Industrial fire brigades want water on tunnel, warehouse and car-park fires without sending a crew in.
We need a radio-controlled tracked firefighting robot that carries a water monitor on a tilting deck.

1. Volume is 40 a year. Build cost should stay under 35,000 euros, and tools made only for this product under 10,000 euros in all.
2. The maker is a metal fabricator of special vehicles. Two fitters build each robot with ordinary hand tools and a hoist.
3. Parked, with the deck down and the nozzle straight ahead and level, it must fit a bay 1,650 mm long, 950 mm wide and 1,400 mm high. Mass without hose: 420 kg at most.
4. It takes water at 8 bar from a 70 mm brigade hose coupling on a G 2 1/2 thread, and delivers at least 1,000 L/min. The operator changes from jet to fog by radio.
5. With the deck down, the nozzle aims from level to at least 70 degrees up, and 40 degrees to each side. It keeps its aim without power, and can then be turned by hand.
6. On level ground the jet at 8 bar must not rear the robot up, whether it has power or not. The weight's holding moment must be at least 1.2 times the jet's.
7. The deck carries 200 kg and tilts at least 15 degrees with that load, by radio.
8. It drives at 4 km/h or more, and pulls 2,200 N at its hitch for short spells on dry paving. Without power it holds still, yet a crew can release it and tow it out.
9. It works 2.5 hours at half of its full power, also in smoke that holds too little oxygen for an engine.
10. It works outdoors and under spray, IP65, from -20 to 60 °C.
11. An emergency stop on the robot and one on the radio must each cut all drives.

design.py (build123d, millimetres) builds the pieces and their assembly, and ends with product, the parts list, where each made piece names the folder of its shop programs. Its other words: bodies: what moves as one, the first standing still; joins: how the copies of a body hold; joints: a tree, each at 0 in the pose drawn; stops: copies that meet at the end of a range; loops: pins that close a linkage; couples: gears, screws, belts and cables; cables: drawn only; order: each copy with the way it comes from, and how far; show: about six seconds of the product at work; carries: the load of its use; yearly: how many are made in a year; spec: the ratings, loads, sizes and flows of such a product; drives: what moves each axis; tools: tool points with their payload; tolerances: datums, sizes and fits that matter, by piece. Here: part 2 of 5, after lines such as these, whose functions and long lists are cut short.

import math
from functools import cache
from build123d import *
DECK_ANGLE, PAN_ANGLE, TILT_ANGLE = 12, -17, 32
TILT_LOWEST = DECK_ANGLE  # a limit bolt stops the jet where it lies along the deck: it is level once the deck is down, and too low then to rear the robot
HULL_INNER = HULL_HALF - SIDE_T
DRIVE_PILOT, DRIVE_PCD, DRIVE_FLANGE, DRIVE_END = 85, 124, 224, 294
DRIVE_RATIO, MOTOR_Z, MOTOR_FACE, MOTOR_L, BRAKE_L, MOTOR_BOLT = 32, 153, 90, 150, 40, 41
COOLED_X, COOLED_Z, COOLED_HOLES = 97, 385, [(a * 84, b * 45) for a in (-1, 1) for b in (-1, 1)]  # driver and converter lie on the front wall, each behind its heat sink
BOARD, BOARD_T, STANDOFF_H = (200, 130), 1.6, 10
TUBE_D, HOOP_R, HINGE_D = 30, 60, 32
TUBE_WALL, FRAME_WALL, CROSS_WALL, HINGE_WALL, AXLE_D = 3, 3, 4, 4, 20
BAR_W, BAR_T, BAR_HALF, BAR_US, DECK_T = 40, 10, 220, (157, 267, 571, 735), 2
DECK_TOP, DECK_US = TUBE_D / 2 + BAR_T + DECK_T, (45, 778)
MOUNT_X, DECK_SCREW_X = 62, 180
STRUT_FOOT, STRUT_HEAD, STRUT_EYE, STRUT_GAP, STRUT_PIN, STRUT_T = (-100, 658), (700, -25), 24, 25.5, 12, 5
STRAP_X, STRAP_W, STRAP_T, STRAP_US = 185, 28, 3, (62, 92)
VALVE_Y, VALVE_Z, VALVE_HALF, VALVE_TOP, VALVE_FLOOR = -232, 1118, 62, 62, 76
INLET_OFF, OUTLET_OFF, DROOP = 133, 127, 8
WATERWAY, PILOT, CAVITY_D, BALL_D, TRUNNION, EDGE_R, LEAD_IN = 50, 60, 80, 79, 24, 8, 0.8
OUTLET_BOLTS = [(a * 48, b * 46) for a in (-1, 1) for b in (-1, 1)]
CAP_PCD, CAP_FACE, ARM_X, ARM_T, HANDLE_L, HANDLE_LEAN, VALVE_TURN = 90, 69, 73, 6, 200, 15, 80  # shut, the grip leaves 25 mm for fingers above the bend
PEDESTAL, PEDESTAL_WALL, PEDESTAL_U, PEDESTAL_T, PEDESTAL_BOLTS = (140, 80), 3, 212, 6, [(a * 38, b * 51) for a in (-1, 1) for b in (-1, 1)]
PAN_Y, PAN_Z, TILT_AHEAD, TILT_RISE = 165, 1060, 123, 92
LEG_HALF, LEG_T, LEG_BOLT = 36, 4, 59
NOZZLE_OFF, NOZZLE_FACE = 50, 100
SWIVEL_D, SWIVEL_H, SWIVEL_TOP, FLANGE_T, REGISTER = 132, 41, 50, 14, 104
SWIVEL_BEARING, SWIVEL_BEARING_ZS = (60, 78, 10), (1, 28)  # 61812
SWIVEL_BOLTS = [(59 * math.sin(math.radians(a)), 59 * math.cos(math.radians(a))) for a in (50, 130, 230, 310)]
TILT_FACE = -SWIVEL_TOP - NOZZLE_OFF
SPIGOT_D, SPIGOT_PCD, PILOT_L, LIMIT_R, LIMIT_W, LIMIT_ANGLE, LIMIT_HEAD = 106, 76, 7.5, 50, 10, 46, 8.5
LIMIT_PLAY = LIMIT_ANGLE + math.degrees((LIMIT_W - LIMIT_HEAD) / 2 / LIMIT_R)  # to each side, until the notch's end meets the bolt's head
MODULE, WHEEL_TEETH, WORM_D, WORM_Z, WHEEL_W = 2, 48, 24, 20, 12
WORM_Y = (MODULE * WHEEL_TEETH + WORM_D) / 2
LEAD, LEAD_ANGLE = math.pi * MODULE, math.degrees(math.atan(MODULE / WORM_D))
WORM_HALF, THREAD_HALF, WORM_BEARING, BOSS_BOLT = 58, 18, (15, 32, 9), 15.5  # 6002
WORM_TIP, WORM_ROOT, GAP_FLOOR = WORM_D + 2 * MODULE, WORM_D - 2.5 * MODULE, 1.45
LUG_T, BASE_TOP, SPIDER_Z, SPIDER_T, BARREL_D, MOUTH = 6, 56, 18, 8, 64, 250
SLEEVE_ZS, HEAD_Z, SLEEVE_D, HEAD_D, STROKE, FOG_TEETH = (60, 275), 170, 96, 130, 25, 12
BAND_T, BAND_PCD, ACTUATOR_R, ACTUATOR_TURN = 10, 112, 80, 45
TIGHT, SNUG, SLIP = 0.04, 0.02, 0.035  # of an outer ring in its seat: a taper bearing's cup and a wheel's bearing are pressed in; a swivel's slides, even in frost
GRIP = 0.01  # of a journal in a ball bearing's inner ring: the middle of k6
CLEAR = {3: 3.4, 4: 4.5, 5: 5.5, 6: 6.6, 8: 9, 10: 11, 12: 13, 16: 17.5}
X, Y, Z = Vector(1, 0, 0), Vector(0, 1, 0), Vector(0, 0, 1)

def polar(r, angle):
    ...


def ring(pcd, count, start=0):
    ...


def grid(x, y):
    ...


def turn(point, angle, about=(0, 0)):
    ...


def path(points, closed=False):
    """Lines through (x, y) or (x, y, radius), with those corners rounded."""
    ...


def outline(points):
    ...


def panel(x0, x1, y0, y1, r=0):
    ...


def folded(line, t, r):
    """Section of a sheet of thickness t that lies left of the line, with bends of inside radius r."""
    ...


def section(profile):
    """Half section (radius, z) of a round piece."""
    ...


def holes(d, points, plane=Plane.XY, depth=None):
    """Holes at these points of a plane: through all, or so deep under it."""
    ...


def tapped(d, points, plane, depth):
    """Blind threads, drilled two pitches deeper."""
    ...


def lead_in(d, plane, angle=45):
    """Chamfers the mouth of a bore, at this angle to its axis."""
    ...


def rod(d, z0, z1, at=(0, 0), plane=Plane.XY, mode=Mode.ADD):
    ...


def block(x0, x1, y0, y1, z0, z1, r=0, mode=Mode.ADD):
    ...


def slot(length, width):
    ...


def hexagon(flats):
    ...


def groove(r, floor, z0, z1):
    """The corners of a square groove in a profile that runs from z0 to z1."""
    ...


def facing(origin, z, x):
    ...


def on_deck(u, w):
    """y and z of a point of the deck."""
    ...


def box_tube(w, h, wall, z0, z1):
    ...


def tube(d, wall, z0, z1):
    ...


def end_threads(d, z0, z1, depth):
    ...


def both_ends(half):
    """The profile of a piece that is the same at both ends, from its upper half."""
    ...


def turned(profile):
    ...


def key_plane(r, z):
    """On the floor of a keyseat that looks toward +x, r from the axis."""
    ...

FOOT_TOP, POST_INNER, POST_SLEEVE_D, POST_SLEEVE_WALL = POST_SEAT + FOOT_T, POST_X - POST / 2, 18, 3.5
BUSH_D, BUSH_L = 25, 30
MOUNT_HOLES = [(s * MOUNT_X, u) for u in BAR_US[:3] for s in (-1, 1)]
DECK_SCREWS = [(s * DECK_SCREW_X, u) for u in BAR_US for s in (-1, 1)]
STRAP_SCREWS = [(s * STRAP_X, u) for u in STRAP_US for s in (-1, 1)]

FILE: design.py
@cache
def make_deck_plate():
    edge = BAR_HALF + 4
    with BuildPart() as piece:
        lip = [(edge, DECK_TOP - 11), (edge, DECK_TOP), (-edge, DECK_TOP), (-edge, DECK_TOP - 11)]
        extrude(Plane.XZ.offset(-DECK_US[1]) * folded(lip, DECK_T, 2), DECK_US[1] - DECK_US[0])
        holes(CLEAR[8], MOUNT_HOLES + STRAP_SCREWS)
        holes(CLEAR[6], DECK_SCREWS)
    return piece.part


@cache
def make_deck_strap():
    """Bears a rear corner of the deck plate on the hinge tube."""
    line = [(-10, HINGE_D / 2), (DECK_US[0] - 27, HINGE_D / 2), (DECK_US[0] - 8, DECK_TOP), (STRAP_US[1] + 15, DECK_TOP)]
    with BuildPart() as piece:
        extrude(Plane.YZ * folded(line, STRAP_T, 3), STRAP_W / 2, both=True)
        holes(CLEAR[8], [(0, u) for u in STRAP_US])
    return piece.part


BUSH_PROFILE = [(AXLE_D / 2 + 0.1, -BUSH_L), (BUSH_D / 2 - 0.8, -BUSH_L), (BUSH_D / 2 + 0.04, 2 - BUSH_L), (BUSH_D / 2 + 0.04, 0), (HINGE_D / 2, 0), (HINGE_D / 2, 3.4), (AXLE_D / 2 + 0.6, 3.4), (AXLE_D / 2 + 0.1, 2.9)]


@cache
def make_hinge_bush():
    return turned(BUSH_PROFILE)


@cache
def make_hinge_axle():
    with BuildPart() as piece:
        rod(AXLE_D, -POST_INNER, POST_INNER)
        end_threads(10, -POST_INNER, POST_INNER, 20)
    return piece.part


PEDESTAL_Y, PEDESTAL_Z = on_deck(PEDESTAL_U, DECK_TOP + PEDESTAL_T)
PEDESTAL_H = VALVE_Z - VALVE_FLOOR - PEDESTAL_T - PEDESTAL_Z


@cache
def make_pedestal():
    with BuildPart() as piece:
        box_tube(*PEDESTAL, PEDESTAL_WALL, -20, PEDESTAL_H)
        split(bisect_by=Plane.XY.rotated((DECK_ANGLE, 0, 0)), keep=Keep.TOP)
    return piece.part


@cache
def make_pedestal_foot():
    with BuildPart() as piece:
        block(-80, 80, -70, 70, 0, PEDESTAL_T, 8)
        holes(CLEAR[8], [(x, u - PEDESTAL_U) for x, u in MOUNT_HOLES[:4]])
        holes(20, [(0, 0)])  # vent
    return piece.part


@cache
def make_pedestal_head():
    with BuildPart() as piece:
        block(-76, 76, -62, 62, 0, PEDESTAL_T, 8)
        holes(CLEAR[8], PEDESTAL_BOLTS)
    return piece.part


@cache
def make_monitor_leg():
    with BuildPart() as piece:
        extrude(Plane.XZ * folded([(0, LEG_BOLT + 18), (0, 0), (42, 0)], LEG_T, 5), 36, both=True)
        extrude(Plane.YZ * outline([(-36, 0), (36, 0), (36, LEG_BOLT + 18, 16), (-36, LEG_BOLT + 18, 16)]), 50, mode=Mode.INTERSECT)
        holes(CLEAR[8], [(MOUNT_X - LEG_HALF, 0)])
        holes(CLEAR[10], [(0, LEG_BOLT)], Plane.YZ)
    return piece.part


# ---------------------------------------------------------------- monitor: inlet and valve
INLET_WAY = Vector(0, *polar(1, 180 + DROOP))
INLET_FACE = facing(INLET_WAY * INLET_OFF, INLET_WAY, X)
OUTLET_FACE = facing((0, OUTLET_OFF, 0), Y, -X)
VALVE_SIDES = [facing((s * VALVE_HALF, 0, 0), X * s, Y) for s in (-1, 1)]
VALVE_FOOT_HOLES = [(x, y + PEDESTAL_Y - VALVE_Y) for x, y in PEDESTAL_BOLTS]
INLET_PCD, INLET_L, INLET_THREAD, INLET_PITCH = 87, 118, 75.1, 25.4 / 11  # G 2 1/2 A to ISO 228, 0.08 under its basic size
GATE_T, GATE_BOLTS = 4, [(s * 30, -45) for s in (-1, 1)]
OUTLET_GROOVE = (70, 78, 1.9)  # O-ring 72 x 2.5
SENSOR_PORT = facing((-VALVE_HALF, 95, -10), -X, Y)  # M10 x 1, level and above the outlet's floor, so that it drains
CAP_SCREWS, CREASE, CREASE_DEPTH = ring(CAP_PCD, 4), [(72, VALVE_TOP), (OUTLET_OFF, -5)], 2.5
ARM_HALF = 14
SHUT_PIN = turn((ARM_HALF + 4, 78), HANDLE_LEAN - VALVE_TURN)


def inlet_corner(z):
    """Where the slanted inlet face is at that height."""
    return (-(INLET_OFF + z * math.sin(math.radians(DROOP))) / math.cos(math.radians(DROOP)), z)


VALVE_OUTLINE = [(*inlet_corner(-VALVE_FLOOR), 9), (OUTLET_OFF, -VALVE_FLOOR, 9), (OUTLET_OFF, VALVE_TOP, 9), (*inlet_corner(VALVE_TOP), 26)]


@cache
def make_valve_body():
    with BuildPart() as piece:
        extrude(Plane.YZ * outline(VALVE_OUTLINE), VALVE_HALF, both=True)
        fillet([edge for face in piece.faces().filter_by(Axis.X) for edge in face.edges()], EDGE_R)
        holes(CAVITY_D, [(0, 0)], Plane.YZ)
        holes(PILOT, [(0, 0)], INLET_FACE, INLET_OFF)
        lead_in(PILOT, INLET_FACE)
        tapped(6, ring(INLET_PCD, 4, 45), INLET_FACE, 14)
        holes(WATERWAY, [(0, 0)], OUTLET_FACE, OUTLET_OFF)
        inner, outer, depth = OUTLET_GROOVE
        extrude(OUTLET_FACE * Face(Wire.make_circle(outer / 2), [Wire.make_circle(inner / 2)]), -depth, mode=Mode.SUBTRACT)
        tapped(6, OUTLET_BOLTS, OUTLET_FACE, 14)
        for side, s in zip(VALVE_SIDES, (-1, 1)):
            lead_in(CAVITY_D, side)
            tapped(5, CAP_SCREWS, side, 11)
            extrude(Plane.YZ.offset(s * VALVE_HALF) * outline([*CREASE, (OUTLET_OFF, VALVE_TOP)]), CREASE_DEPTH, dir=-X * s, mode=Mode.SUBTRACT)
            holes(8, [(SHUT_PIN[0], s * SHUT_PIN[1])], side, 12)
        tapped(8, [(x, -y) for x, y in VALVE_FOOT_HOLES], facing((0, 0, -VALVE_FLOOR), -Z, X), 16)
        tapped(6, GATE_BOLTS, Plane.XY.offset(VALVE_TOP), 12)
        holes(10, [(0, 0)], SENSOR_PORT, 12)
        holes(9, [(0, 0)], SENSOR_PORT, VALVE_HALF)
    return piece.part


def pilot_end(z, length=PILOT_L):
    """A pilot that points down from z, with a lead-in and the groove for an O-ring 56 x 2.5; from its end up."""
    r = PILOT / 2 - 0.04
    return [(r - 0.8, z - length), (r, z - length + 1.2), *groove(r, PILOT / 2 - 2, z - length + 2.4, z - length + 5.8), (r, z)]


SEAT_BACK = 56  # from the ball's centre to the stub's end
STUB_PILOT = INLET_OFF - SEAT_BACK
INLET_PROFILE = [(WATERWAY / 2, -STUB_PILOT), *pilot_end(0, STUB_PILOT), (50, 0), (50, 9), (49, 10), (35.5, 10), (35.5, INLET_L - 24), (INLET_THREAD / 2, INLET_L - 24),
                 (INLET_THREAD / 2, INLET_L - 1.8), (INLET_THREAD / 2 - 1.8, INLET_L), (31, INLET_L), (WATERWAY / 2, INLET_L - 40)]


@cache
def make_inlet_stub():
    with BuildPart() as piece:
        revolve(section(INLET_PROFILE), Axis.Z)
        holes(CLEAR[6], ring(INLET_PCD, 4, 45))
    return piece.part


BALL_HALF, BALL_END, BALL_FLATS, STEM_SEAL, BALL_SWEEP, NECK_R = 40, ARM_X + ARM_T - 0.5, 16, (52, 55.4), 55, 17.5
BALL_APEX = BALL_D / 2 / math.cos(math.radians(BALL_SWEEP))
NECK_Z = (BALL_APEX - NECK_R) / math.tan(math.radians(BALL_SWEEP))
BALL_PROFILE = [(BALL_APEX, 0, BALL_D / 2), *both_ends([(NECK_R, NECK_Z), (NECK_R, BALL_HALF), (TRUNNION / 2 - 0.03, BALL_HALF), *groove(TRUNNION / 2 - 0.03, TRUNNION / 2 - 2, *STEM_SEAL),
                                                        (TRUNNION / 2 - 0.03, BALL_END - 1), (TRUNNION / 2 - 0.8, BALL_END), (0, BALL_END)])]


@cache
def make_valve_ball():
    """A ball on two trunnions. Shut, its port stands 88 degrees from the seat, and its edge 4 mm past the seat's line."""
    with BuildPart() as piece:
        revolve(section(BALL_PROFILE), Axis.Z)
        holes(WATERWAY, [(0, 0)], Plane.YZ)
        for z0, z1 in ((ARM_X, BALL_END), (-BALL_END, -ARM_X)):
            for s in (-1, 1):
                block(s * BALL_FLATS / 2, s * 15, -15, 15, z0, z1, mode=Mode.SUBTRACT)
        end_threads(8, -BALL_END, BALL_END, 14)
    return piece.part


SEAT_ANGLE, SEAT_SEAL = 42, (45, 48.4)  # where the seat's cone touches the ball, and its O-ring's groove
SEAT_SPRING = (51, 59, 0.6, 4, 3)  # bore, outside, thickness, room and waves; 7 high when free, so it takes up 1.5 either way


def on_seat_cone(r):
    return (r, (BALL_D / 2 - r * math.sin(math.radians(SEAT_ANGLE))) / math.cos(math.radians(SEAT_ANGLE)))


SEAT_TIP = on_seat_cone(28)
SEAT_TAIL = SEAT_BACK - SEAT_SPRING[3]
VALVE_SEAT_PROFILE = [on_seat_cone(WATERWAY / 2), SEAT_TIP, (PILOT / 2 - 0.7, SEAT_TIP[1]), (PILOT / 2 - 0.15, SEAT_TIP[1] + 0.6), *groove(PILOT / 2 - 0.15, PILOT / 2 - 2, *SEAT_SEAL),
                      (PILOT / 2 - 0.15, SEAT_TAIL), (WATERWAY / 2, SEAT_TAIL)]


@cache
def make_valve_seat():
    """A piston in the inlet's bore: a wave spring presses it on the ball, and the water presses it harder."""
    return turned(VALVE_SEAT_PROFILE)


CAP_SEAL, CAP_START, VALVE_BUSH = (52, 55.4), BALL_HALF + 0.3, (28, 10)
BUSH_END, CAP_BORE_R = CAP_START + VALVE_BUSH[1], TRUNNION / 2 + 0.15
VALVE_CAP_PROFILE = [(VALVE_BUSH[0] / 2 + 0.5, CAP_START), (CAVITY_D / 2 - 1, CAP_START), (CAVITY_D / 2 - 0.04, BALL_HALF + 2), *groove(CAVITY_D / 2 - 0.04, CAVITY_D / 2 - 2, *CAP_SEAL),
                     (CAVITY_D / 2 - 0.04, VALVE_HALF), (51, VALVE_HALF), (51, CAP_FACE - 1), (50, CAP_FACE), (CAP_BORE_R, CAP_FACE), (CAP_BORE_R, BUSH_END + 0.8), (CAP_BORE_R + 0.4, BUSH_END),
                     (VALVE_BUSH[0] / 2, BUSH_END), (VALVE_BUSH[0] / 2, CAP_START + 0.5)]
VALVE_BUSH_PROFILE = [(TRUNNION / 2 + 0.8, CAP_START), (VALVE_BUSH[0] / 2 + 0.04, CAP_START), (VALVE_BUSH[0] / 2 + 0.04, BUSH_END - 1), (VALVE_BUSH[0] / 2 - 0.5, BUSH_END), (TRUNNION / 2 + 0.07, BUSH_END),
                      (TRUNNION / 2 + 0.07, CAP_START + 1.5)]


@cache
def make_valve_bush():
    return turned(VALVE_BUSH_PROFILE)  # bears a trunnion, wet or dry


@cache
def make_valve_cap():
    with BuildPart() as piece:
        revolve(section(VALVE_CAP_PROFILE), Axis.Z)
        holes(CLEAR[5], CAP_SCREWS)
    return piece.part


@cache
def make_handle_arm():
    """The ball's flats lie along y; the arm leans back from them."""
    with BuildPart() as piece:
        rod(52, 0, ARM_T)
        extrude(Rot(0, 0, HANDLE_LEAN) * panel(-ARM_HALF, ARM_HALF, 0, HANDLE_L + ARM_HALF, 10), ARM_T)
        with BuildSketch():
            Circle(TRUNNION / 2 + 0.1)
            Rectangle(BALL_FLATS + 0.2, 30, mode=Mode.INTERSECT)
        extrude(amount=ARM_T, mode=Mode.SUBTRACT)
        holes(CLEAR[8], [polar(HANDLE_L, 90 + HANDLE_LEAN)])
    return piece.part


GRIP_R, GRIP_RIBS, GRIP_PITCH = 14, 12, 10
GRIP_PROFILE = both_ends([*(p for k in range(GRIP_RIBS // 2) for p in groove(GRIP_R, GRIP_R - 1.2, (k + 0.5) * GRIP_PITCH - 1.6, (k + 0.5) * GRIP_PITCH + 1.6)), (GRIP_R, ARM_X), (0, ARM_X)])


@cache
def make_handle_grip():
    with BuildPart() as piece:
        revolve(section(GRIP_PROFILE), Axis.Z)
        end_threads(8, -ARM_X, ARM_X, 16)
    return piece.part


GATE_YS, GATE_DROP, GATE_BEND, GATE_TAB_HOLES = (-68, 22, 62), 32, 5, [(-51, -17), (37, -13), (52, -20)]


@cache
def make_handle_gate():
    """Its rear tabs reach out past the arms, and stop the handle where the valve is open; its front tabs lie on the body."""
    ear = turn((-ARM_HALF, 0), HANDLE_LEAN)
    stop = ear[0] - (VALVE_TOP + GATE_T - ear[1]) * math.tan(math.radians(HANDLE_LEAN))
    (rear, waist, front), wide, narrow = GATE_YS, ARM_X + ARM_T + 10, VALVE_HALF + GATE_T + 0.5
    with BuildPart() as piece:
        for half, y0, y1 in ((wide, rear, stop), (narrow, waist, front)):
            saddle = [(half, -GATE_DROP), (half, GATE_T), (-half, GATE_T), (-half, -GATE_DROP)]
            extrude(Plane.XZ.offset(-y1) * folded(saddle, GATE_T, GATE_BEND), y1 - y0)
        neck = narrow - GATE_T - GATE_BEND - 2
        block(-neck, neck, stop, waist, 0, GATE_T)
        extrude(Plane.YZ * outline([(rear, GATE_T), (rear, -12), (rear + 14, -GATE_DROP, 6), (stop, -GATE_DROP, 6), (stop, -10), (waist, -10), (waist + 26, -GATE_DROP, 6), (front, -GATE_DROP, 6), (front, GATE_T)]),
                wide, both=True, mode=Mode.INTERSECT)
        block(-42, 42, -22, 48, 0, GATE_T, 10, Mode.SUBTRACT)
        holes(CLEAR[6], GATE_BOLTS)
        holes(6, GATE_TAB_HOLES, Plane.YZ)
    return piece.part


# ---------------------------------------------------------------- monitor: castings
SEAT_D, SEAT_TOP, REGISTER_H, DRAFT = 87, 11, 3, 1.5
PRELOAD = (71, 77.5, 0.8, 2, 5)  # wave spring under the lower bearing: bore, outside, thickness, room and waves; 3.5 high when free, 300 N
SEAT_BORES = [(SWIVEL_BEARING[1] + SLIP, SWIVEL_BEARING_ZS[0] - PRELOAD[3]), (72, -5.5), (PILOT, -16)]  # diameter and floor: bearing, weep chamber, seal
SEAT_GROOVE, WEEP_D, WEEP_Z, HUB = (64, -11.9, -8.5), 4, -3.3, (42, -22, -34)  # O-ring 59 x 2.5; the hub behind the flange: radius, shoulder and end
SEAT_MOUTHS = [(SEAT_BORES[0][0], SEAT_TOP), (PILOT, SEAT_BORES[1][1])]


def hoops(line, rows, side, count=22):
    """Sections for a loft along a line: rows are (share of its length, diameter); side is square to its plane."""
    def size(f):
        (f0, d0), (f1, d1) = next(pair for pair in zip(rows, rows[1:]) if f <= pair[1][0])
        return d0 + (d1 - d0) * (1 - math.cos(math.pi * (f - f0) / (f1 - f0))) / 2

    places = [k / (count - 1) for k in range(count)]
    return [Face(Wire.make_circle(size(f) / 2, facing(line @ f, line % f, side))) for f in places]


def ridged(plane, shape, reach, t):
    """A flange as cast: t thick at reach along x from the parting, and thicker toward it for draft."""
    ridge = t + math.copysign(reach * math.tan(math.radians(DRAFT)), t)
    with BuildPart(mode=Mode.PRIVATE) as flange:
        extrude(plane * shape, ridge, dir=plane.z_dir)
        extrude(plane * section([(-reach, 0), (reach, 0), (reach, t), (0, ridge), (-reach, t)]), 100, both=True, mode=Mode.INTERSECT)
    return flange.part


def swivel_flange(plane):
    return ridged(plane, Face(Wire.make_circle(SWIVEL_D / 2)), SWIVEL_D / 2 + 1, 1 - FLANGE_T)


def swivel_hub(plane):
    """Keeps 9 mm of wall round the seal's bore, and runs out into the flange in a radius."""
    r, shoulder, end = HUB
    revolve(plane * section([(0, 0), (r + 6, 0), (r + 6, 1 - FLANGE_T), (r, -FLANGE_T - 1, 4), (r - 1, shoulder - 3, 8), (24, end), (0, end)]), Axis(plane.origin, plane.z_dir))


def swivel_seat(plane, pull, ledge):
    """The machined end that carries a swivel: register, bearing seat, seal bore and groove, weep hole, bolt holes, and ledges for the bolts' heads on both sides of the parting."""
    seat = [(0, 0), (REGISTER / 2 - 0.03, 0), (REGISTER / 2 - 0.03, REGISTER_H), (SEAT_D / 2, REGISTER_H), (SEAT_D / 2, SEAT_TOP), (0, SEAT_TOP)]
    revolve(plane * section(seat), Axis(plane.origin, plane.z_dir))
    for d, floor in SEAT_BORES:
        holes(d, [(0, 0)], plane.offset(SEAT_TOP), SEAT_TOP - floor)
    for d, mouth in SEAT_MOUTHS:
        lead_in(d, plane.offset(mouth))
    rod(*SEAT_GROOVE, plane=plane, mode=Mode.SUBTRACT)
    holes(CLEAR[6], SWIVEL_BOLTS, plane, FLANGE_T + 2)
    parted, (height, start) = Plane(plane.location * Rot(0, 0, pull)), ledge
    holes(WEEP_D, [(0, 0)], Plane(parted.location * facing((-SWIVEL_D / 2, 0, WEEP_Z), -X, Y).location), SWIVEL_D / 2 - PILOT / 2 - 3)
    for a, b in grid(1, 1):
        seat = Pos(b * (start + 20), -SPOT_FACE - LEDGE_W / 2) * slot(40 + LEDGE_W, LEDGE_W)
        extrude(parted.location * (Plane.YZ.offset(a * height) * seat), 40, dir=parted.x_dir * a, mode=Mode.SUBTRACT)


def pilot_seat(plane, start):
    """The machined end that takes a pilot and its six screws."""
    holes(PILOT, [(0, 0)], plane, PILOT_L + 0.5)
    lead_in(PILOT, plane)
    tapped(5, ring(SPIGOT_PCD, 6, start), plane, 11)


SPOT_FACE, LEDGE_W, OUTLET_SEAT, OUTLET_LEDGE = 12, 8, 11, (40, 38)
BEND_LEDGE, ELBOW_LEDGE = (39, 32.5), (32.5, 39.5)  # how far a ledge lies from the parting, and from the axis along it
BEND_START = (VALVE_Y + OUTLET_OFF - PAN_Y, VALVE_Z - PAN_Z)
BEND_LINE = Plane.YZ * path([BEND_START, (BEND_START[0] + 31, BEND_START[1], 60), (0, -91, 42), (0, 0)])
BEND_OUTSIDE, BEND_INSIDE = [(0, 94), (0.2, 94), (0.75, 70), (1, 68)], [(0, 58), (0.22, 74), (0.75, 54), (1, 52)]
BEND_FACE = facing((0, *BEND_START), -Y, X)
BEND_FLANGE = outline([(-60, -59, 12), (0, -60.5), (60, -59, 12), (60, 59, 12), (0, 60.5), (-60, 59, 12)])
DIP = BEND_LINE.edges().filter_by(GeomType.CIRCLE).sort_by(Axis.Y)[-1]
DRAIN, DRAIN_WALL, DRAIN_BOSS = facing(DIP.arc_center - Z * (DIP.radius + 39), -Z, X), 13, 24  # the spot face of a boss under the bend's lowest point
LEG_AT = (on_deck(BAR_US[2], DECK_TOP + LEG_BOLT)[0] - PAN_Y, on_deck(BAR_US[2], DECK_TOP + LEG_BOLT)[1] - PAN_Z)


@cache
def bend_blank():
    with BuildPart() as piece:
        loft(hoops(BEND_LINE, BEND_OUTSIDE, X))
        boss = facing((0, *LEG_AT), X, Y)
        revolve(boss * section([(0, -LEG_HALF), (15, -LEG_HALF), (17, 0), (15, LEG_HALF), (0, LEG_HALF)]), Axis(boss.origin, X))
        fillet(piece.edges(Select.NEW), 3)
        revolve(DRAIN * section([(0, 0), (DRAIN_BOSS / 2, 0), (DRAIN_BOSS / 2 + 1, 2 - DRAIN_WALL), (0, 2 - DRAIN_WALL)]), Axis(DRAIN.origin, Z))
        fillet(piece.edges(Select.NEW), 3)
        swivel_hub(Plane.XY)
        add(swivel_flange(Plane.XY))
        add(ridged(BEND_FACE, BEND_FLANGE, 61, -12))
        web = facing((0, -49, -16), X, Y)  # closes the nook under the swivel's flange, where the sand would break off
        revolve(web * section([(0, -10), (12, -10), (13, 0), (12, 10), (0, 10)]), Axis(web.origin, X))
    return piece.part


@cache
def bend_passage():
    with BuildPart() as piece:
        loft(hoops(BEND_LINE, BEND_INSIDE, X))
    return piece.part


@cache
def make_waterway_bend():
    """Dips from the valve and turns up into the pan swivel."""
    with BuildPart() as piece:
        add(bend_blank())
        add(bend_passage(), mode=Mode.SUBTRACT)
        swivel_seat(Plane.XY, 0, BEND_LEDGE)
        holes(CLEAR[6], OUTLET_BOLTS, BEND_FACE, FLANGE_T)
        for a, b in grid(1, 1):  # seats for the screws' heads
            seat = Pos(BEND_START[0] + OUTLET_SEAT + 5, BEND_START[1] + b * (OUTLET_LEDGE[1] + 15)) * Rot(0, 0, 90) * slot(40, 10)
            extrude(Plane.YZ.offset(a * OUTLET_LEDGE[0]) * seat, 25, dir=X * a, mode=Mode.SUBTRACT)
        holes(CLEAR[10], [LEG_AT], Plane.YZ)
        holes(10, [(0, 0)], DRAIN, DRAIN_WALL + 3)
    return piece.part


ELBOW_LINE = Pos(0, 0, TILT_RISE) * path([(0, 0), (TILT_FACE - 56, 0, 60), (TILT_FACE - 56, TILT_AHEAD, 38), (TILT_FACE, TILT_AHEAD)])
TILT_SEAT = facing((TILT_FACE, TILT_AHEAD, TILT_RISE), X, Y)
TILT_FLANGE = facing(TILT_SEAT.origin, X, Z)
UNDERSIDE = facing((0, 0, 0), -Z, X)
PAN_LUG, TILT_LUG = -90, -90 - TILT_LOWEST - LIMIT_PLAY  # where the spigot's limit notch points on each elbow


def swept(d, line):
    sweep(Face(Wire.make_circle(d / 2, facing(line @ 0, line % 0, -Z))), line)


@cache
def pan_elbow_blank():
    with BuildPart() as piece:
        revolve(section([(0, 0), (46, 0), (48, TILT_RISE), (46.5, TILT_RISE + 38, 34), (0, TILT_RISE + 38)]), Axis.Z)
        swept(64, ELBOW_LINE)
        fillet(piece.edges(Select.NEW), 5)
        swivel_hub(TILT_FLANGE)
        fillet([edge for edge in piece.edges(Select.NEW) if edge.center().X < TILT_FACE - FLANGE_T], 3)
        add(swivel_flange(TILT_FLANGE))
    return piece.part


@cache
def pan_elbow_passage():
    with BuildPart() as piece:
        revolve(section([(0, 0), (26, 0), (26.5, 18), (39, 30), (37, TILT_RISE), (36, TILT_RISE + 26, 24), (0, TILT_RISE + 26)]), Axis.Z)  # the wall thickens toward the riser
        swept(WATERWAY, ELBOW_LINE)
    return piece.part


@cache
def make_pan_elbow():
    """Leads the water from the pan axis round to the left, and into the tilt axis."""
    with BuildPart() as piece:
        add(pan_elbow_blank())
        add(pan_elbow_passage(), mode=Mode.SUBTRACT)
        swivel_seat(TILT_SEAT, 90, ELBOW_LEDGE)
        pilot_seat(UNDERSIDE, -PAN_LUG + 30)
    return piece.part


NOZZLE_SEAT = facing((NOZZLE_FACE, 0, NOZZLE_OFF), X, Y)


@cache
def tilt_elbow_blank():
    with BuildPart() as piece:
        revolve(section([(0, 0), (62, 0), (62, 100, 52), (0, 103)]), Axis.Z)
        revolve(NOZZLE_SEAT * section([(0, 0), (47, 0), (47, -20), (44, -90), (0, -90)]), Axis(NOZZLE_SEAT.origin, X))
        fillet(piece.edges(Select.NEW), 5)
    return piece.part


@cache
def tilt_elbow_passage():
    with BuildPart() as piece:
        revolve(section([(0, 0), (26, 0), (26, 16), (54, 19, 10), (54, 92, 45), (0, 95)]), Axis.Z)
        revolve(NOZZLE_SEAT * section([(0, 0), (26, 0), (26, -18), (36, -28), (28, -90), (0, -90)]), Axis(NOZZLE_SEAT.origin, X))
    return piece.part


@cache
def make_tilt_elbow():
    """z is the tilt axis, x the jet."""
    with BuildPart() as piece:
        add(tilt_elbow_blank())
        add(tilt_elbow_passage(), mode=Mode.SUBTRACT)
        pilot_seat(UNDERSIDE, -TILT_LUG + 30)
        pilot_seat(NOZZLE_SEAT, 0)
    return piece.part


# ---------------------------------------------------------------- monitor: swivel
BOSS_Y = WORM_Y + 22
BOSS_ENDS = [facing((s * WORM_HALF, WORM_Y, WORM_Z), X * s, Y) for s in (-1, 1)]
HOUSING_BORES = [(REGISTER, SWIVEL_BEARING_ZS[1]), (SWIVEL_BEARING[1] + SLIP, SWIVEL_BEARING_ZS[1] + SWIVEL_BEARING[2]), (67.4, SWIVEL_H)]  # wheel, bearing, wiper
WIPER_LEAD = 30  # degrees, where the wiper enters its bore
WORM_BORE, LIMIT_BOLTS, GREASE_PORT = WORM_BEARING[1] - 0.015, [(0, -LIMIT_R)], facing((0, BOSS_Y, WORM_Z), Y, -X)


@cache
def make_swivel_housing():
    with BuildPart() as piece:
        with BuildSketch() as plan:
            Circle(SWIVEL_D / 2)
            add(panel(-WORM_HALF, WORM_HALF, 0, BOSS_Y))
            fillet([v for v in plan.vertices() if 10 < v.Y < WORM_Y], 12)
        extrude(amount=SWIVEL_H)
        for d, top in HOUSING_BORES:
            rod(d, 0, top, mode=Mode.SUBTRACT)
        lead_in(REGISTER, UNDERSIDE)
        lead_in(HOUSING_BORES[2][0], Plane.XY.offset(SWIVEL_H), WIPER_LEAD)
        holes(WORM_BORE, [(0, 0)], BOSS_ENDS[1])
        for end in BOSS_ENDS:
            lead_in(WORM_BORE, end)
            tapped(4, grid(BOSS_BOLT, BOSS_BOLT), end, 9)
        tapped(6, SWIVEL_BOLTS, UNDERSIDE, 15)
        tapped(5, LIMIT_BOLTS, Plane.XY.offset(SWIVEL_H), 10)
        holes(6, [(0, 0)], GREASE_PORT, 8)
    return piece.part


SPIGOT_FLANGE, SPIGOT_NOSE, SPIGOT_KEY, SPIGOT_KEY_FLOOR, WIPER_Z = SWIVEL_H + 1, -15, (5, 5, 15, 19.5), 27, 39.5
SPIGOT_R, NOSE_R = (SWIVEL_BEARING[0] + GRIP) / 2, PILOT / 2 - 0.08
SPIGOT_PROFILE = [(WATERWAY / 2, SPIGOT_NOSE), (29.1, SPIGOT_NOSE), (NOSE_R, SPIGOT_NOSE + 2), *groove(NOSE_R, 28.5, -1.15, 1)[:3], (SPIGOT_R, 1), (SPIGOT_R, 38), (31.5, 38), (31.5, SWIVEL_H), (32, SWIVEL_H), (32, SPIGOT_FLANGE),
                  (SPIGOT_D / 2, SPIGOT_FLANGE), (SPIGOT_D / 2, SWIVEL_TOP), *[(r, SWIVEL_TOP - z) for r, z in pilot_end(0)[::-1]], (WATERWAY / 2, SWIVEL_TOP + PILOT_L)]


@cache
def make_swivel_spigot():
    """The water seal runs on its stainless nose, and a wiper sits on its neck, between bearing and step. The ends of the notch in its flange meet the limit bolt."""
    with BuildPart() as piece:
        revolve(section(SPIGOT_PROFILE), Axis.Z)
        w, h, length, z = SPIGOT_KEY
        extrude(key_plane(SPIGOT_KEY_FLOOR, z) * slot(length, w), h, mode=Mode.SUBTRACT)
        with Locations(facing((0, 0, SPIGOT_FLANGE), -Z, X)), Locations(*ring(SPIGOT_PCD, 6, 30)):
            CounterSinkHole(CLEAR[5] / 2, 5.6, 10, 90)
        with BuildSketch(Plane.XY.offset(SPIGOT_FLANGE)):
            SlotArc(Edge.make_three_point_arc(*(polar(LIMIT_R, s * LIMIT_ANGLE) for s in (-1, 0, 1))), LIMIT_W)
        extrude(amount=SWIVEL_TOP - SPIGOT_FLANGE, mode=Mode.SUBTRACT)
    return piece.part


WHEEL_ZS, WHEEL_KEYWAY, BACKLASH = (SWIVEL_BEARING_ZS[0] + SWIVEL_BEARING[2], SWIVEL_BEARING_ZS[1]), 32.3, 0.15
WHEEL_R = MODULE * WHEEL_TEETH / 2
WHEEL_BORE = [(30.5, WHEEL_ZS[1]), (30.05, WHEEL_ZS[1] - 0.5), (30.05, WHEEL_ZS[0])]
WHEEL_PROFILE = [(35, WHEEL_ZS[0]), (35, WORM_Z - WHEEL_W / 2), (WHEEL_R + MODULE, WORM_Z - WHEEL_W / 2), (WHEEL_R + MODULE, WORM_Z + WHEEL_W / 2), (35, WORM_Z + WHEEL_W / 2), (35, WHEEL_ZS[1]), *WHEEL_BORE]


def involute_teeth():
    """The worm wheel's outline, with a tooth on +x."""
    base, tip, root = WHEEL_R * math.cos(math.radians(20)), WHEEL_R + MODULE, WHEEL_R - 1.25 * MODULE

    def half_angle(r):
        involute = lambda a: math.tan(a) - a
        return math.degrees((LEAD / 2 - BACKLASH) / (2 * WHEEL_R) + involute(math.radians(20)) - involute(math.acos(base / r)))

    edges, step = [], 360 / WHEEL_TEETH
    for k in range(WHEEL_TEETH):
        up = [polar(r, k * step - half_angle(r)) for r in (root, WHEEL_R, tip)]
        down = [polar(r, k * step + half_angle(r)) for r in (tip, WHEEL_R, root)]
        edges += [Edge.make_three_point_arc(*up), Edge.make_line(up[2], down[0]), Edge.make_three_point_arc(*down), Edge.make_line(down[2], polar(root, (k + 1) * step - half_angle(root)))]
    return Face(Wire(edges))


@cache
def make_worm_wheel():
    twist = math.degrees(WHEEL_W / 2 * math.tan(math.radians(LEAD_ANGLE)) / WHEEL_R)
    with BuildPart() as piece:
        loft([Pos(0, 0, WORM_Z + s * WHEEL_W / 2) * Rot(0, 0, s * twist) * involute_teeth() for s in (-1, 1)], ruled=True)
        rod(2 * WHEEL_PROFILE[0][0], *WHEEL_ZS)
        revolve(section([*WHEEL_BORE, (0, WHEEL_ZS[0]), (0, WHEEL_ZS[1])]), Axis.Z, mode=Mode.SUBTRACT)
        block(0, WHEEL_KEYWAY, -SPIGOT_KEY[0] / 2, SPIGOT_KEY[0] / 2, *WHEEL_ZS, mode=Mode.SUBTRACT)
    return piece.part


WORM_SEATS, WORM_END, SOCKET = (-WORM_HALF + 2, WORM_HALF - WORM_BEARING[2]), WORM_HALF + 22, (8, 15, 3.1, 5.4, 12)  # socket: bore, depth, keyway's width, reach and depth
WORM_JOURNAL = (WORM_BEARING[0] + GRIP) / 2
WORM_PROFILE = [(0, WORM_SEATS[0]), (7, WORM_SEATS[0]), (WORM_JOURNAL, WORM_SEATS[0] + 0.5), (WORM_JOURNAL, WORM_SEATS[0] + WORM_BEARING[2]), (WORM_ROOT / 2 - 0.1, WORM_SEATS[0] + WORM_BEARING[2]), (WORM_ROOT / 2 - 0.1, -THREAD_HALF),
                (WORM_TIP / 2, -THREAD_HALF), (WORM_TIP / 2, THREAD_HALF), (WORM_ROOT / 2 - 0.1, THREAD_HALF), (WORM_ROOT / 2 - 0.1, WORM_SEATS[1]), (WORM_JOURNAL, WORM_SEATS[1]), (WORM_JOURNAL, WORM_HALF - 0.5), (7, WORM_HALF),
                (4.98, WORM_HALF), (4.98, WORM_END - 0.5), (4.5, WORM_END), (0, WORM_END)]


WORM_FLAT = (4.2, WORM_END - 12)  # for the knob's set screw: from the axis, and where it begins

@cache
def make_worm():
    """Module 2, one start, right hand; the motor's keyed shaft enters its lower end."""
    flare = 5.5 * math.tan(math.radians(20))
    gap = section([(WORM_ROOT / 2, -GAP_FLOOR / 2), (WORM_ROOT / 2 + 5.5, -GAP_FLOOR / 2 - flare), (WORM_ROOT / 2 + 5.5, GAP_FLOOR / 2 + flare), (WORM_ROOT / 2, GAP_FLOOR / 2)])
    one_turn = Solid.sweep(gap, Wire([Edge.make_helix(LEAD, LEAD, WORM_D / 2)]), is_frenet=True)
    with BuildPart() as piece:
        revolve(section(WORM_PROFILE), Axis.Z)
        for k in range(-4, 4):
            add(Pos(0, 0, k * LEAD) * one_turn, mode=Mode.SUBTRACT)
        bore, depth, width, reach, key_depth = SOCKET
        rod(bore, WORM_SEATS[0], WORM_SEATS[0] + depth, mode=Mode.SUBTRACT)
        block(0, reach, -width / 2, width / 2, WORM_SEATS[0], WORM_SEATS[0] + key_depth, mode=Mode.SUBTRACT)
        block(WORM_FLAT[0], 6, -6, 6, WORM_FLAT[1], WORM_END, mode=Mode.SUBTRACT)
    return piece.part


WORM_COVER_T, WORM_SEAL = 8, (10, 22, 7)


@cache
def make_worm_cover():
    """Holds the worm's lip seal; like the motor, it is set on with flange sealant."""
    with BuildPart() as piece:
        block(-20, 20, -20, 20, 0, WORM_COVER_T, 4)
        holes(WORM_SEAL[1], [(0, 0)])
        holes(CLEAR[4], grid(BOSS_BOLT, BOSS_BOLT))
    return piece.part


KNOB_R, KNOB_HUB_R, KNOB_HUB_L, KNOB_L, KNOB_SCREW = 25, 10, 11, 19, 7
KNOB_PROFILE = [(5, 0), (KNOB_HUB_R, 0), (KNOB_HUB_R, KNOB_HUB_L), (KNOB_R - 1, KNOB_HUB_L), (KNOB_R, KNOB_HUB_L + 1), (KNOB_R, KNOB_L - 1), (KNOB_R - 1, KNOB_L), (5, KNOB_L)]
KNOB_FLUTE, KNOB_FLUTE_PCD = 14, 54


@cache
def make_override_knob():
    with BuildPart() as piece:
        revolve(section(KNOB_PROFILE), Axis.Z)
        holes(KNOB_FLUTE, ring(KNOB_FLUTE_PCD, 6, 30))
        holes(4, [(0, 0)], key_plane(KNOB_HUB_R, KNOB_SCREW), KNOB_HUB_R)
    return piece.part


# ---------------------------------------------------------------- monitor: nozzle
ACTUATOR_AT = polar(ACTUATOR_R, ACTUATOR_TURN)
ACTUATOR_SCREWS = [turn((ACTUATOR_R, s * 11), ACTUATOR_TURN) for s in (-1, 1)]
BARREL_START, BARREL_THREAD, BASE_SEAT = SPIDER_Z + SPIDER_T, 60, 44
SPIDER_SEAT, SPIDER_PILOT, STEM_PILOT = (56, 4), 5, (12, 6)  # spider, stem and baffle each sit on a pilot, which keeps the jet's ring even
BASE_PROFILE = [(WATERWAY / 2, -PILOT_L), *pilot_end(LUG_T, PILOT_L + LUG_T), (46, LUG_T), (46, BASE_TOP - 2), (44, BASE_TOP), (31.6, BASE_TOP), (31, BASE_TOP - 1.5), (31, BASE_SEAT),
                (BARREL_THREAD / 2, BASE_SEAT), (BARREL_THREAD / 2, SPIDER_Z + SPIDER_SEAT[1]), (SPIDER_SEAT[0] / 2, SPIDER_Z + SPIDER_SEAT[1]), (SPIDER_SEAT[0] / 2, SPIDER_Z), (WATERWAY / 2, SPIDER_Z)]
BARREL_SEALS = [(47.5, 50.9), (232, 235.4)]  # the sleeve slides on the second, which is squeezed 16%
WEAR_RING, WEAR_ZS, BARREL_R = (60.8, 63.8, 9.5), (88, 215), BARREL_D / 2 - 0.3  # sleeve and guide ride on two rings, with room for their coat, and touch the barrel nowhere
WEAR_GROOVES = [groove(BARREL_R, WEAR_RING[0] / 2, z - 0.1, z + WEAR_RING[2] + 0.1) for z in WEAR_ZS]
BARREL_PROFILE = [(WATERWAY / 2, BARREL_START), (29, BARREL_START), (BARREL_THREAD / 2, BARREL_START + 1), *groove(BARREL_THREAD / 2, 28.8, BASE_SEAT - 3, BASE_SEAT + 1), (30.96, BASE_SEAT + 2), *groove(30.96, 29, *BARREL_SEALS[0]),
                  (30.96, BASE_TOP + 1), (BARREL_R, BASE_TOP + 3), *WEAR_GROOVES[0], *WEAR_GROOVES[1], *groove(BARREL_R, 29.9, *BARREL_SEALS[1]),
                  (BARREL_R, MOUTH - 1), (31, MOUTH), (29, MOUTH), (WATERWAY / 2, MOUTH - 4)]
SHROUD_D, SHROUD_END, GUIDE_D, GUIDE_T, GUIDE_L = 87, 178, 89, 12, 42  # the sleeve is hollow behind its seal, to spare the tilt drive
SLEEVE_PROFILE = [(GUIDE_D / 2, SLEEVE_ZS[0]), (SLEEVE_D / 2 - 2, SLEEVE_ZS[0]), (SLEEVE_D / 2, SLEEVE_ZS[0] + 2), (SLEEVE_D / 2, HEAD_Z), (HEAD_D / 2 - 1, HEAD_Z), (HEAD_D / 2, HEAD_Z + 1), (HEAD_D / 2, SLEEVE_ZS[1] - 12),
                  (HEAD_D / 2 - 5, SLEEVE_ZS[1]), (47, SLEEVE_ZS[1]), (47, MOUTH + 9), (BARREL_D / 2, MOUTH), (BARREL_D / 2, SHROUD_END + 3), (BARREL_D / 2 + 1, SHROUD_END), (SHROUD_D / 2, SHROUD_END),
                  (SHROUD_D / 2, SLEEVE_ZS[0] + GUIDE_T), (GUIDE_D / 2, SLEEVE_ZS[0] + GUIDE_T)]
GUIDE_PROFILE = [(BARREL_D / 2 + 1, 0), (GUIDE_D / 2 + 0.04, 0), (GUIDE_D / 2 + 0.04, GUIDE_T - 1.5), (GUIDE_D / 2 - 0.4, GUIDE_T), (BARREL_D / 2 + 4, GUIDE_T), (BARREL_D / 2 + 4, GUIDE_L),
                 (BARREL_D / 2 + 0.5, GUIDE_L), (BARREL_D / 2, GUIDE_L - 1), (BARREL_D / 2, 2.5)]
STEM_TOP, BAFFLE_TOP = MOUTH - 22, MOUTH + 12
STEM_ENDS, STEM_PILOT_R = (BARREL_START - STEM_PILOT[1], STEM_TOP + STEM_PILOT[1]), STEM_PILOT[0] / 2 - 0.02
STEM_PROFILE = [(0, STEM_ENDS[0]), (STEM_PILOT_R - 0.4, STEM_ENDS[0]), (STEM_PILOT_R, STEM_ENDS[0] + 0.4), (STEM_PILOT_R, BARREL_START), (8, BARREL_START),
                (8, STEM_TOP), (STEM_PILOT_R, STEM_TOP), (STEM_PILOT_R, STEM_ENDS[1] - 0.4), (STEM_PILOT_R - 0.4, STEM_ENDS[1]), (0, STEM_ENDS[1])]
BAFFLE_PROFILE = [(4.5, STEM_ENDS[1] + 1), (STEM_PILOT[0] / 2, STEM_ENDS[1] + 1), (STEM_PILOT[0] / 2, STEM_TOP), (8.5, STEM_TOP), (11, MOUTH - 12),
                  (28.5, MOUTH + 5.5), (28.5, BAFFLE_TOP - 2), (26.5, BAFFLE_TOP), (7.5, BAFFLE_TOP), (7.5, BAFFLE_TOP - 10), (4.5, BAFFLE_TOP - 10)]


def lug_ring(d, bore, t):
    """A ring with an ear for the pattern actuator."""
    rod(d, 0, t)
    extrude(Rot(0, 0, ACTUATOR_TURN) * panel(0, ACTUATOR_R + 18, -18, 18, 12), t)
    holes(bore, [(0, 0)])


@cache
def make_actuator_lug():
    with BuildPart() as piece:
        lug_ring(94, PILOT + 0.3, LUG_T)
        holes(CLEAR[5], ring(SPIGOT_PCD, 6))
        holes(CLEAR[5], ACTUATOR_SCREWS)
    return piece.part


@cache
def make_sleeve_band():
    with BuildPart() as piece:
        lug_ring(HEAD_D + 4, SLEEVE_D + 0.3, BAND_T)
        holes(CLEAR[5], ring(BAND_PCD, 4))
        holes(CLEAR[8], [ACTUATOR_AT])
    return piece.part


BASE_COUNTERBORE = 26


@cache
def make_nozzle_base():
    with BuildPart() as piece:
        revolve(section(BASE_PROFILE), Axis.Z)
        holes(CLEAR[5], ring(SPIGOT_PCD, 6))
        holes(9.5, ring(SPIGOT_PCD, 6), Plane.XY.offset(BASE_TOP), BASE_COUNTERBORE)
    return piece.part


SPIDER_D = 57.6


@cache
def spider_blank():
    with BuildPart() as piece:
        rod(SPIDER_D, 0, SPIDER_T)
        with BuildSketch() as ports:
            Circle(WATERWAY / 2 - 1)
            Circle(10, mode=Mode.SUBTRACT)
            with PolarLocations(15, 3):
                Rectangle(30, 5, mode=Mode.SUBTRACT)
        extrude(ports.sketch, SPIDER_T, mode=Mode.SUBTRACT)
    return piece.part


@cache
def make_spider():
    """Centres the stem, and straightens the stream."""
    with BuildPart() as piece:
        add(spider_blank())
        add(tube(SPIDER_D + 2, (SPIDER_D + 2 - SPIDER_SEAT[0] + 0.05) / 2, 0, SPIDER_PILOT), mode=Mode.SUBTRACT)
        holes(STEM_PILOT[0], [(0, 0)])
    return piece.part


@cache
def make_nozzle_barrel():
    return turned(BARREL_PROFILE)


@cache
def make_baffle_stem():
    with BuildPart() as piece:
        revolve(section(STEM_PROFILE), Axis.Z)
        end_threads(8, *STEM_ENDS, 20)
    return piece.part


@cache
def make_baffle():
    return turned(BAFFLE_PROFILE)


@cache
def make_sleeve_guide():
    return turned(GUIDE_PROFILE)  # closes the sleeve's rear end, and covers the rear wear ring over the whole stroke


FLUTE_D, FLUTE_PCD, FLUTE_L, TOOTH_GAP, TOOTH_H = 16, 140, 50, 10, 9


@cache
def make_nozzle_sleeve():
    """Back, its cone and teeth spread the sheet into fog; forward, its bore gathers it into a jet."""
    with BuildPart() as piece:
        revolve(section(SLEEVE_PROFILE), Axis.Z)
        front = Plane.XY.offset(SLEEVE_ZS[1])
        holes(FLUTE_D, ring(FLUTE_PCD, FOG_TEETH), front, FLUTE_L)
        with Locations(front), PolarLocations(56, FOG_TEETH):
            Box(30, TOOTH_GAP, 2 * TOOTH_H, mode=Mode.SUBTRACT)
        tapped(5, ring(BAND_PCD, 4), facing((0, 0, HEAD_Z), -Z, X), 11)
    return piece.part


# ---------------------------------------------------------------- standard parts
HEADS = {3: 5.5, 4: 7, 5: 8.5, 6: 10, 8: 13, 10: 16, 12: 18}  # ISO 4762
DOMES = {4: (7.6, 2.2), 5: (9.5, 2.75), 6: (10.5, 3.3), 8: (14, 4.4)}  # ISO 7380
HEXES = {4: (7, 2.8, 3.2), 8: (13, 5.3, 6.8), 10: (16, 6.4, 8.4), 12: (18, 7.5, 10.8), 16: (24, 10, 14.8)}  # across flats, bolt head, nut
KEYS = {3: 2.5, 4: 3, 5: 4, 6: 5, 8: 6, 10: 8, 12: 10}


def shank(d, length):
    return [(0, -length), (d / 2 - 0.4, -length), (d / 2, 0.4 - length)]


def socket(flats, top, depth):
    extrude(Plane.XY.offset(top) * hexagon(flats), -depth, mode=Mode.SUBTRACT)


@cache
def cap_screw(d, length):
    r = HEADS[d] / 2
    with BuildPart() as piece:
        revolve(section([*shank(d, length), (d / 2, 0), (r, 0), (r, 0.9 * d), (r - 0.1 * d, d), (0, d)]), Axis.Z)
        socket(KEYS[d], d, 0.55 * d)
    return piece.part


@cache
def button_screw(d, length):
    r, h = DOMES[d][0] / 2, DOMES[d][1]
    with BuildPart() as piece:
        revolve(section([*shank(d, length), (d / 2, 0), (r, 0), (r, 0.15 * h), (0.8 * r, 0.62 * h), (0.45 * r, h), (0, h)]), Axis.Z)
        socket(0.62 * d, h, 0.6 * h)
    return piece.part


@cache
def countersunk_screw(d, length):
    with BuildPart() as piece:
        revolve(section([*shank(d, length), (d / 2, -0.62 * d), (1.12 * d, 0), (0, 0)]), Axis.Z)
        socket(0.6 * d, 0, 0.4 * d)
    return piece.part


@cache
def set_screw(d, length):
    with BuildPart() as piece:
        revolve(section([*shank(d, length), (d / 2, 0), (0, 0)]), Axis.Z)
        socket(d / 2, 0, 0.4 * d)
    return piece.part


@cache
def hex_bolt(d, length):
    with BuildPart() as piece:
        revolve(section([*shank(d, length), (d / 2, 0), (0, 0)]), Axis.Z)
        extrude(hexagon(HEXES[d][0]), HEXES[d][1])
    return piece.part


def hex_ring(flats, height, d):
    with BuildPart() as piece:
        extrude(hexagon(flats), height)
        holes(d, [(0, 0)])
    return piece.part


@cache
def nut(d):
    return hex_ring(HEXES[d][0], HEXES[d][2], d)


@cache
def locknut(d):
    flats, _, height = HEXES[d]
    with BuildPart() as piece:
        add(nut(d))
        add(tube(flats - 1, (flats - 1 - d) / 2, height, 1.15 * d))
    return piece.part


@cache
def threaded_rod(d, length):
    return turned([*shank(d, length), (d / 2, -0.4), (d / 2 - 0.4, 0), (0, 0)])


@cache
def washer(bore, outside, t):
    return tube(outside, (outside - bore) / 2, 0, t)


@cache
def dowel(d, length):
    return turned([(0, 0), (d / 2 - 0.5, 0), (d / 2, 0.5), (d / 2, length - 0.5), (d / 2 - 0.5, length), (0, length)])


@cache
def o_ring(bore):
    with BuildPart() as piece:
        Torus(bore / 2 + 1.25, 1.25)
    return piece.part


@cache
def key(width, height, length):
    with BuildPart() as piece:
        extrude(slot(length, width), height)
    return piece.part


@cache
def inner_ring(bore, rim, width):
    return tube(rim, (rim - bore) / 2, 0, width)


@cache
def outer_ring(rim, outside, width):
    """With the balls and their shields, which lie a little under its faces."""
    near, land = rim / 2 + 0.3, outside / 2 - 0.2 * (outside - rim)
    return turned([(near, 0.5), (land, 0.5), (land, 0), (outside / 2, 0), (outside / 2, width), (land, width), (land, width - 0.5), (near, width - 0.5)])


@cache
def make_shaft_seal():
    return turned([(22.4, 0), (25, 0), (25, 5), (33, 5), (33, 0), (36, 0), (36, 8), (22.4, 8)])


@cache
def lip_seal(bore, outside, width):
    """Its lip is drawn a little into the shaft, and its open side lies at z = 0."""
    lip, case = bore / 2 - 0.1, outside / 2
    return turned([(lip, 0), (lip + 2, 0), (lip + 2, width - 3), (case - 2, width - 3), (case - 2, 0), (case, 0), (case, width), (lip, width)])


@cache
def wave_spring(bore, outside, t, room, waves):
    """A ring with a gap; its crests are drawn 0.2 into both of the faces that they press."""
    def cut_at(angle):
        z = (room + 0.4 - t) * (1 - math.cos(math.radians(waves * angle + 90))) / 2 - 0.2
        return Rot(0, 0, angle) * section([(bore / 2, z), (outside / 2, z), (outside / 2, z + t), (bore / 2, z + t)])

    count = 8 * waves
    with BuildPart() as piece:
        loft([cut_at(2 + 356 * k / count) for k in range(count + 1)])
    return piece.part


@cache
def make_grease_nipple():
    with BuildPart() as piece:
        revolve(section([(0, -5.5), (3, -5.5), (3, 3), (2.2, 3), (2.2, 6), (3.25, 7.5, 1), (2, 10), (0, 10)]), Axis.Z)
        extrude(hexagon(7), 3)
    return piece.part


LOCK_NUT_H, TAB_T, TABS = 8, 1.25, 13


@cache
def make_lock_nut():
    with BuildPart() as piece:
        revolve(section([(17.5, 0), (26, 0), (26, LOCK_NUT_H - 2), (22, LOCK_NUT_H), (17.5, LOCK_NUT_H)]), Axis.Z)
        with PolarLocations(26, 4):
            Box(4, 5, 20, mode=Mode.SUBTRACT)
    return piece.part


@cache
def make_tab_washer():
    """The nut lies under z = 0. The tongue stands in the shaft's slot, and once the bearings are set, one tab is folded into a slot of the nut."""
    with BuildPart() as piece:
        add(washer(35.2, 44, TAB_T))
        block(15, 18, -3, 3, 0, TAB_T)
        extrude(Plane.XZ * folded([(21, 0), (24.1, 0), (24.1, -5)], TAB_T, 0.5), 2.3, both=True)
        for k in range(1, TABS):
            extrude(Rot(0, 0, k * 360 / TABS) * (Plane.XZ * folded([(21, 0), (22.3, 0), (28, -2.6)], TAB_T, 0.5)), 2.3, both=True)
    return piece.part


def open_ring(bore, outside, t, gap):
    with BuildPart() as piece:
        add(washer(bore, outside, t))
        block(0, outside, -gap / 2, gap / 2, 0, t, mode=Mode.SUBTRACT)
    return piece.part


@cache
def make_circlip():
    """Two turns of flat wire, with no lugs: it turns inside the bearing spring, 1.9 clear of it. One turn crosses over between its two ends."""
    with BuildPart() as piece:
        add(washer(57, 67.2, 2))
        for z in (0, 1.5):
            block(0, 35, -4, 4, z, z + 0.5, mode=Mode.SUBTRACT)
    return piece.part


@cache
def make_pin_clip():
    return open_ring(10, 20, 1.2, 8.3)


PIN_GRIP = STRUT_GAP + 2 * STRUT_T + 0.5


@cache
def make_clevis_pin():
    r = STRUT_PIN / 2
    return turned([(0, 3), (9, 3), (9, 0), (r, 0), *groove(r, 5, -PIN_GRIP, -PIN_GRIP - 1.25), (r, -PIN_GRIP - 4), (r - 1, -PIN_GRIP - 5), (0, -PIN_GRIP - 5)])


GLANDS = {12: (15, 16.8, 22, 7), 16: (19, 21.2, 25, 10)}  # across flats, dome, height, bore


@cache
def cable_gland(d):
    flats, dome, height, bore = GLANDS[d]
    with BuildPart() as piece:
        revolve(section([(0, -8), (d / 2, -8), (d / 2, 5.5), (dome / 2, 5.5), (dome / 2, height - 6), (d / 2, height), (0, height)]), Axis.Z)
        extrude(hexagon(flats), 3.5)
        holes(bore, [(0, 0)])
    return piece.part


@cache
def thin_nut(d):
    return hex_ring(HEXES[d][0], d / 2, d)


@cache
def make_bolt_cap():
    flats, head, _ = HEXES[12]
    with BuildPart() as piece:
        revolve(section([(0, 0), (14, 0), (13, head + 2.5, 3), (0, head + 2.5)]), Axis.Z)
        extrude(hexagon(flats - 0.04), head, mode=Mode.SUBTRACT)
    return piece.part


@cache
def make_standoff():
    with BuildPart() as piece:
        extrude(hexagon(5.5), STANDOFF_H)
        rod(3, -5, 0)
        holes(3, [(0, 0)], Plane.XY.offset(STANDOFF_H), 7)
    return piece.part


# ---------------------------------------------------------------- bought drive units
MOTOR_SEAT = facing((MOTOR_FACE, 0, MOTOR_Z), X, Y)
BRAKE_PCD, ENCODER_PCD, RELEASE_R, RELEASE_ZS, SWITCH_R = 84, 44, 100, (4, 28), 72


@cache
def make_reducer_case():
    with BuildPart() as piece:
        block(-70, 72, -70, 70, 104, HULL_INNER, 24)
        extrude(MOTOR_SEAT * panel(-52, 52, -52, 52, 10), -24)
        rod(50.2, 106, 201, mode=Mode.SUBTRACT)
        holes(44, [(0, 0)])
        rod(DRIVE_PILOT, 202, HULL_INNER, mode=Mode.SUBTRACT)
        holes(32.2, [(0, 0)], MOTOR_SEAT.offset(-5), 60)
        holes(28, [(0, 0)], MOTOR_SEAT, 70)
        holes(70, [(0, 0)], MOTOR_SEAT, 3.5)
        holes(8, grid(MOTOR_BOLT, MOTOR_BOLT), MOTOR_SEAT, 18)
        holes(8, ring(DRIVE_PCD, 6, 30), Plane.XY.offset(HULL_INNER), 18)
    return piece.part


def keyed_sleeve(d, bore, z0, z1, width, reach):
    with BuildPart() as piece:
        add(tube(d, (d - bore) / 2, z0, z1))
        block(0, reach, -width / 2, width / 2, z0, z1, mode=Mode.SUBTRACT)
    return piece.part


@cache
def make_reducer_output():
    return keyed_sleeve(50, 30, 106.1, 200.9, 8, 18.3)


@cache
def make_reducer_input():
    return keyed_sleeve(32, 19, -64.5, -5.1, 6, 12.3)


@cache
def make_drive_motor_stator():
    with BuildPart() as piece:
        block(-52, 52, -52, 52, 0, 12, 10)
        rod(96, 12, MOTOR_L)
        rod(70, -3, 0)
        block(-22, 22, 40, 66, 85, 140, 4)
        holes(26, [(0, 0)])
        rod(58, 22, 134, mode=Mode.SUBTRACT)
        holes(CLEAR[8], grid(MOTOR_BOLT, MOTOR_BOLT))
        holes(5, ring(BRAKE_PCD, 3, 30), Plane.XY.offset(MOTOR_L), 13)
    return piece.part


@cache
def make_drive_motor_rotor():
    with BuildPart() as piece:
        rod(19, -40, MOTOR_L + BRAKE_L + 9)
        rod(25.6, -2, MOTOR_L - 1)
        rod(56.8, 24, 132)
        block(0, 12, -3, 3, -36, -8)
        block(0, 12, -3, 3, MOTOR_L + 1, MOTOR_L + 13)
    return piece.part


@cache
def make_brake_magnet():
    with BuildPart() as piece:
        rod(96, 0, BRAKE_L)
        for z in RELEASE_ZS:
            block(-9, 9, -RELEASE_R - 9, -47, z, z + 5, 3)
        block(-5, 5, -SWITCH_R - 14, -SWITCH_R + 14, RELEASE_ZS[0] + 5, RELEASE_ZS[1] - 5, 1)
        rod(4, RELEASE_ZS[1] - 5, RELEASE_ZS[1], (0, -SWITCH_R))
        holes(25, [(0, 0)])
        rod(72, 2, 12, mode=Mode.SUBTRACT)
        holes(CLEAR[5], ring(BRAKE_PCD, 3, 30))
        holes(3, ring(ENCODER_PCD, 2), Plane.XY.offset(BRAKE_L), 10)
    return piece.part


@cache
def make_brake_disc():
    return keyed_sleeve(70, 19, 2.2, 11.8, 6, 12.3)


@cache
def make_drive_encoder():
    with BuildPart() as piece:
        rod(56, 0, 18)
        rod(20, 0, 11, mode=Mode.SUBTRACT)
        holes(CLEAR[3], ring(ENCODER_PCD, 2))
    return piece.part


STRUT_TOP = on_deck(*STRUT_HEAD)
STRUT_L = math.dist(STRUT_FOOT, STRUT_TOP)


def strut_eye(z0, z1, pin):
    extrude(Plane.YZ * panel(-13, 13, z0, z1, 12), STRUT_EYE / 2, both=True)
    holes(STRUT_PIN + 0.1, [(0, pin)], Plane.YZ)


@cache
def make_deck_actuator_case():
    with BuildPart() as piece:
        strut_eye(-14, 60, 0)
        block(-29, 29, -26, 80, 44, 86, 24)
        rod(50, 86, 275)
        rod(54, 86, 180, (0, 53))
        rod(28.2, 90, 275, mode=Mode.SUBTRACT)
    return piece.part


@cache
def make_deck_actuator_rod():
    with BuildPart() as piece:
        rod(28, -222, -36)
        strut_eye(-50, 14, 0)
    return piece.part


@cache
def make_swivel_motor_case():
    with BuildPart() as piece:
        block(-20, 20, -20, 20, 0, 5, 4)
        revolve(section([(14, -1.8), (15.95, -1.8), (15.95, 5), (18, 5), (18, 42), (17.5, 42), (17.5, 86), (16, 88), (16, 98), (0, 98), (0, 0), (14, 0)]), Axis.Z)
        rod(8.1, 0, 20.1, mode=Mode.SUBTRACT)
        holes(CLEAR[4], grid(BOSS_BOLT, BOSS_BOLT))
    return piece.part


@cache
def make_swivel_motor_shaft():
    """In the worm's frame."""
    with BuildPart() as piece:
        rod(8, -WORM_HALF - 20, WORM_SEATS[0] + 13)
        block(0, 5.2, -1.5, 1.5, WORM_SEATS[0] + 1, WORM_SEATS[0] + 11)
    return piece.part


@cache
def make_pattern_actuator_case():
    with BuildPart() as piece:
        revolve(section([(0, LUG_T), (18, LUG_T), (18, 105), (13, 112), (13, 148), (6.1, 148), (6.1, 100), (0, 100)]), Axis.Z)
        holes(5, [(0, s * 11) for s in (-1, 1)], facing((0, 0, LUG_T), -Z, X), 10)
    return piece.part


@cache
def make_pattern_actuator_rod():
    with BuildPart() as piece:
        rod(12, 100, HEAD_Z - BAND_T)
        rod(8, HEAD_Z - BAND_T, HEAD_Z + 10)
    return piece.part


# ---------------------------------------------------------------- bought electrics and fittings
def screwed_box(size, ears, posts=()):
    """A unit that stands on a flange with holes, and has terminal posts on top."""
    w, d, h = size
    reach = [max(size[k] / 2, max(abs(p[k]) for p in ears) + 6) for k in (0, 1)]
    with BuildPart() as piece:
        block(-reach[0], reach[0], -reach[1], reach[1], 0, 4, 3)
        block(-w / 2, w / 2, -d / 2, d / 2, 4, h, 3)
        for post in posts:
            rod(10, h, h + 8, post)
        holes(CLEAR[4], ears)
    return piece.part


DRIVER_POSTS = [(x, 40) for x in (-60, -30, 0, 30, 60)]


@cache
def make_motor_driver():
    return screwed_box((154, 140, 44), COOLED_HOLES, DRIVER_POSTS)


CONVERTER_POSTS = [(x, 30) for x in (-55, -30, 30, 55)]


@cache
def make_converter():
    return screwed_box((150, 110, 30), COOLED_HOLES, CONVERTER_POSTS)
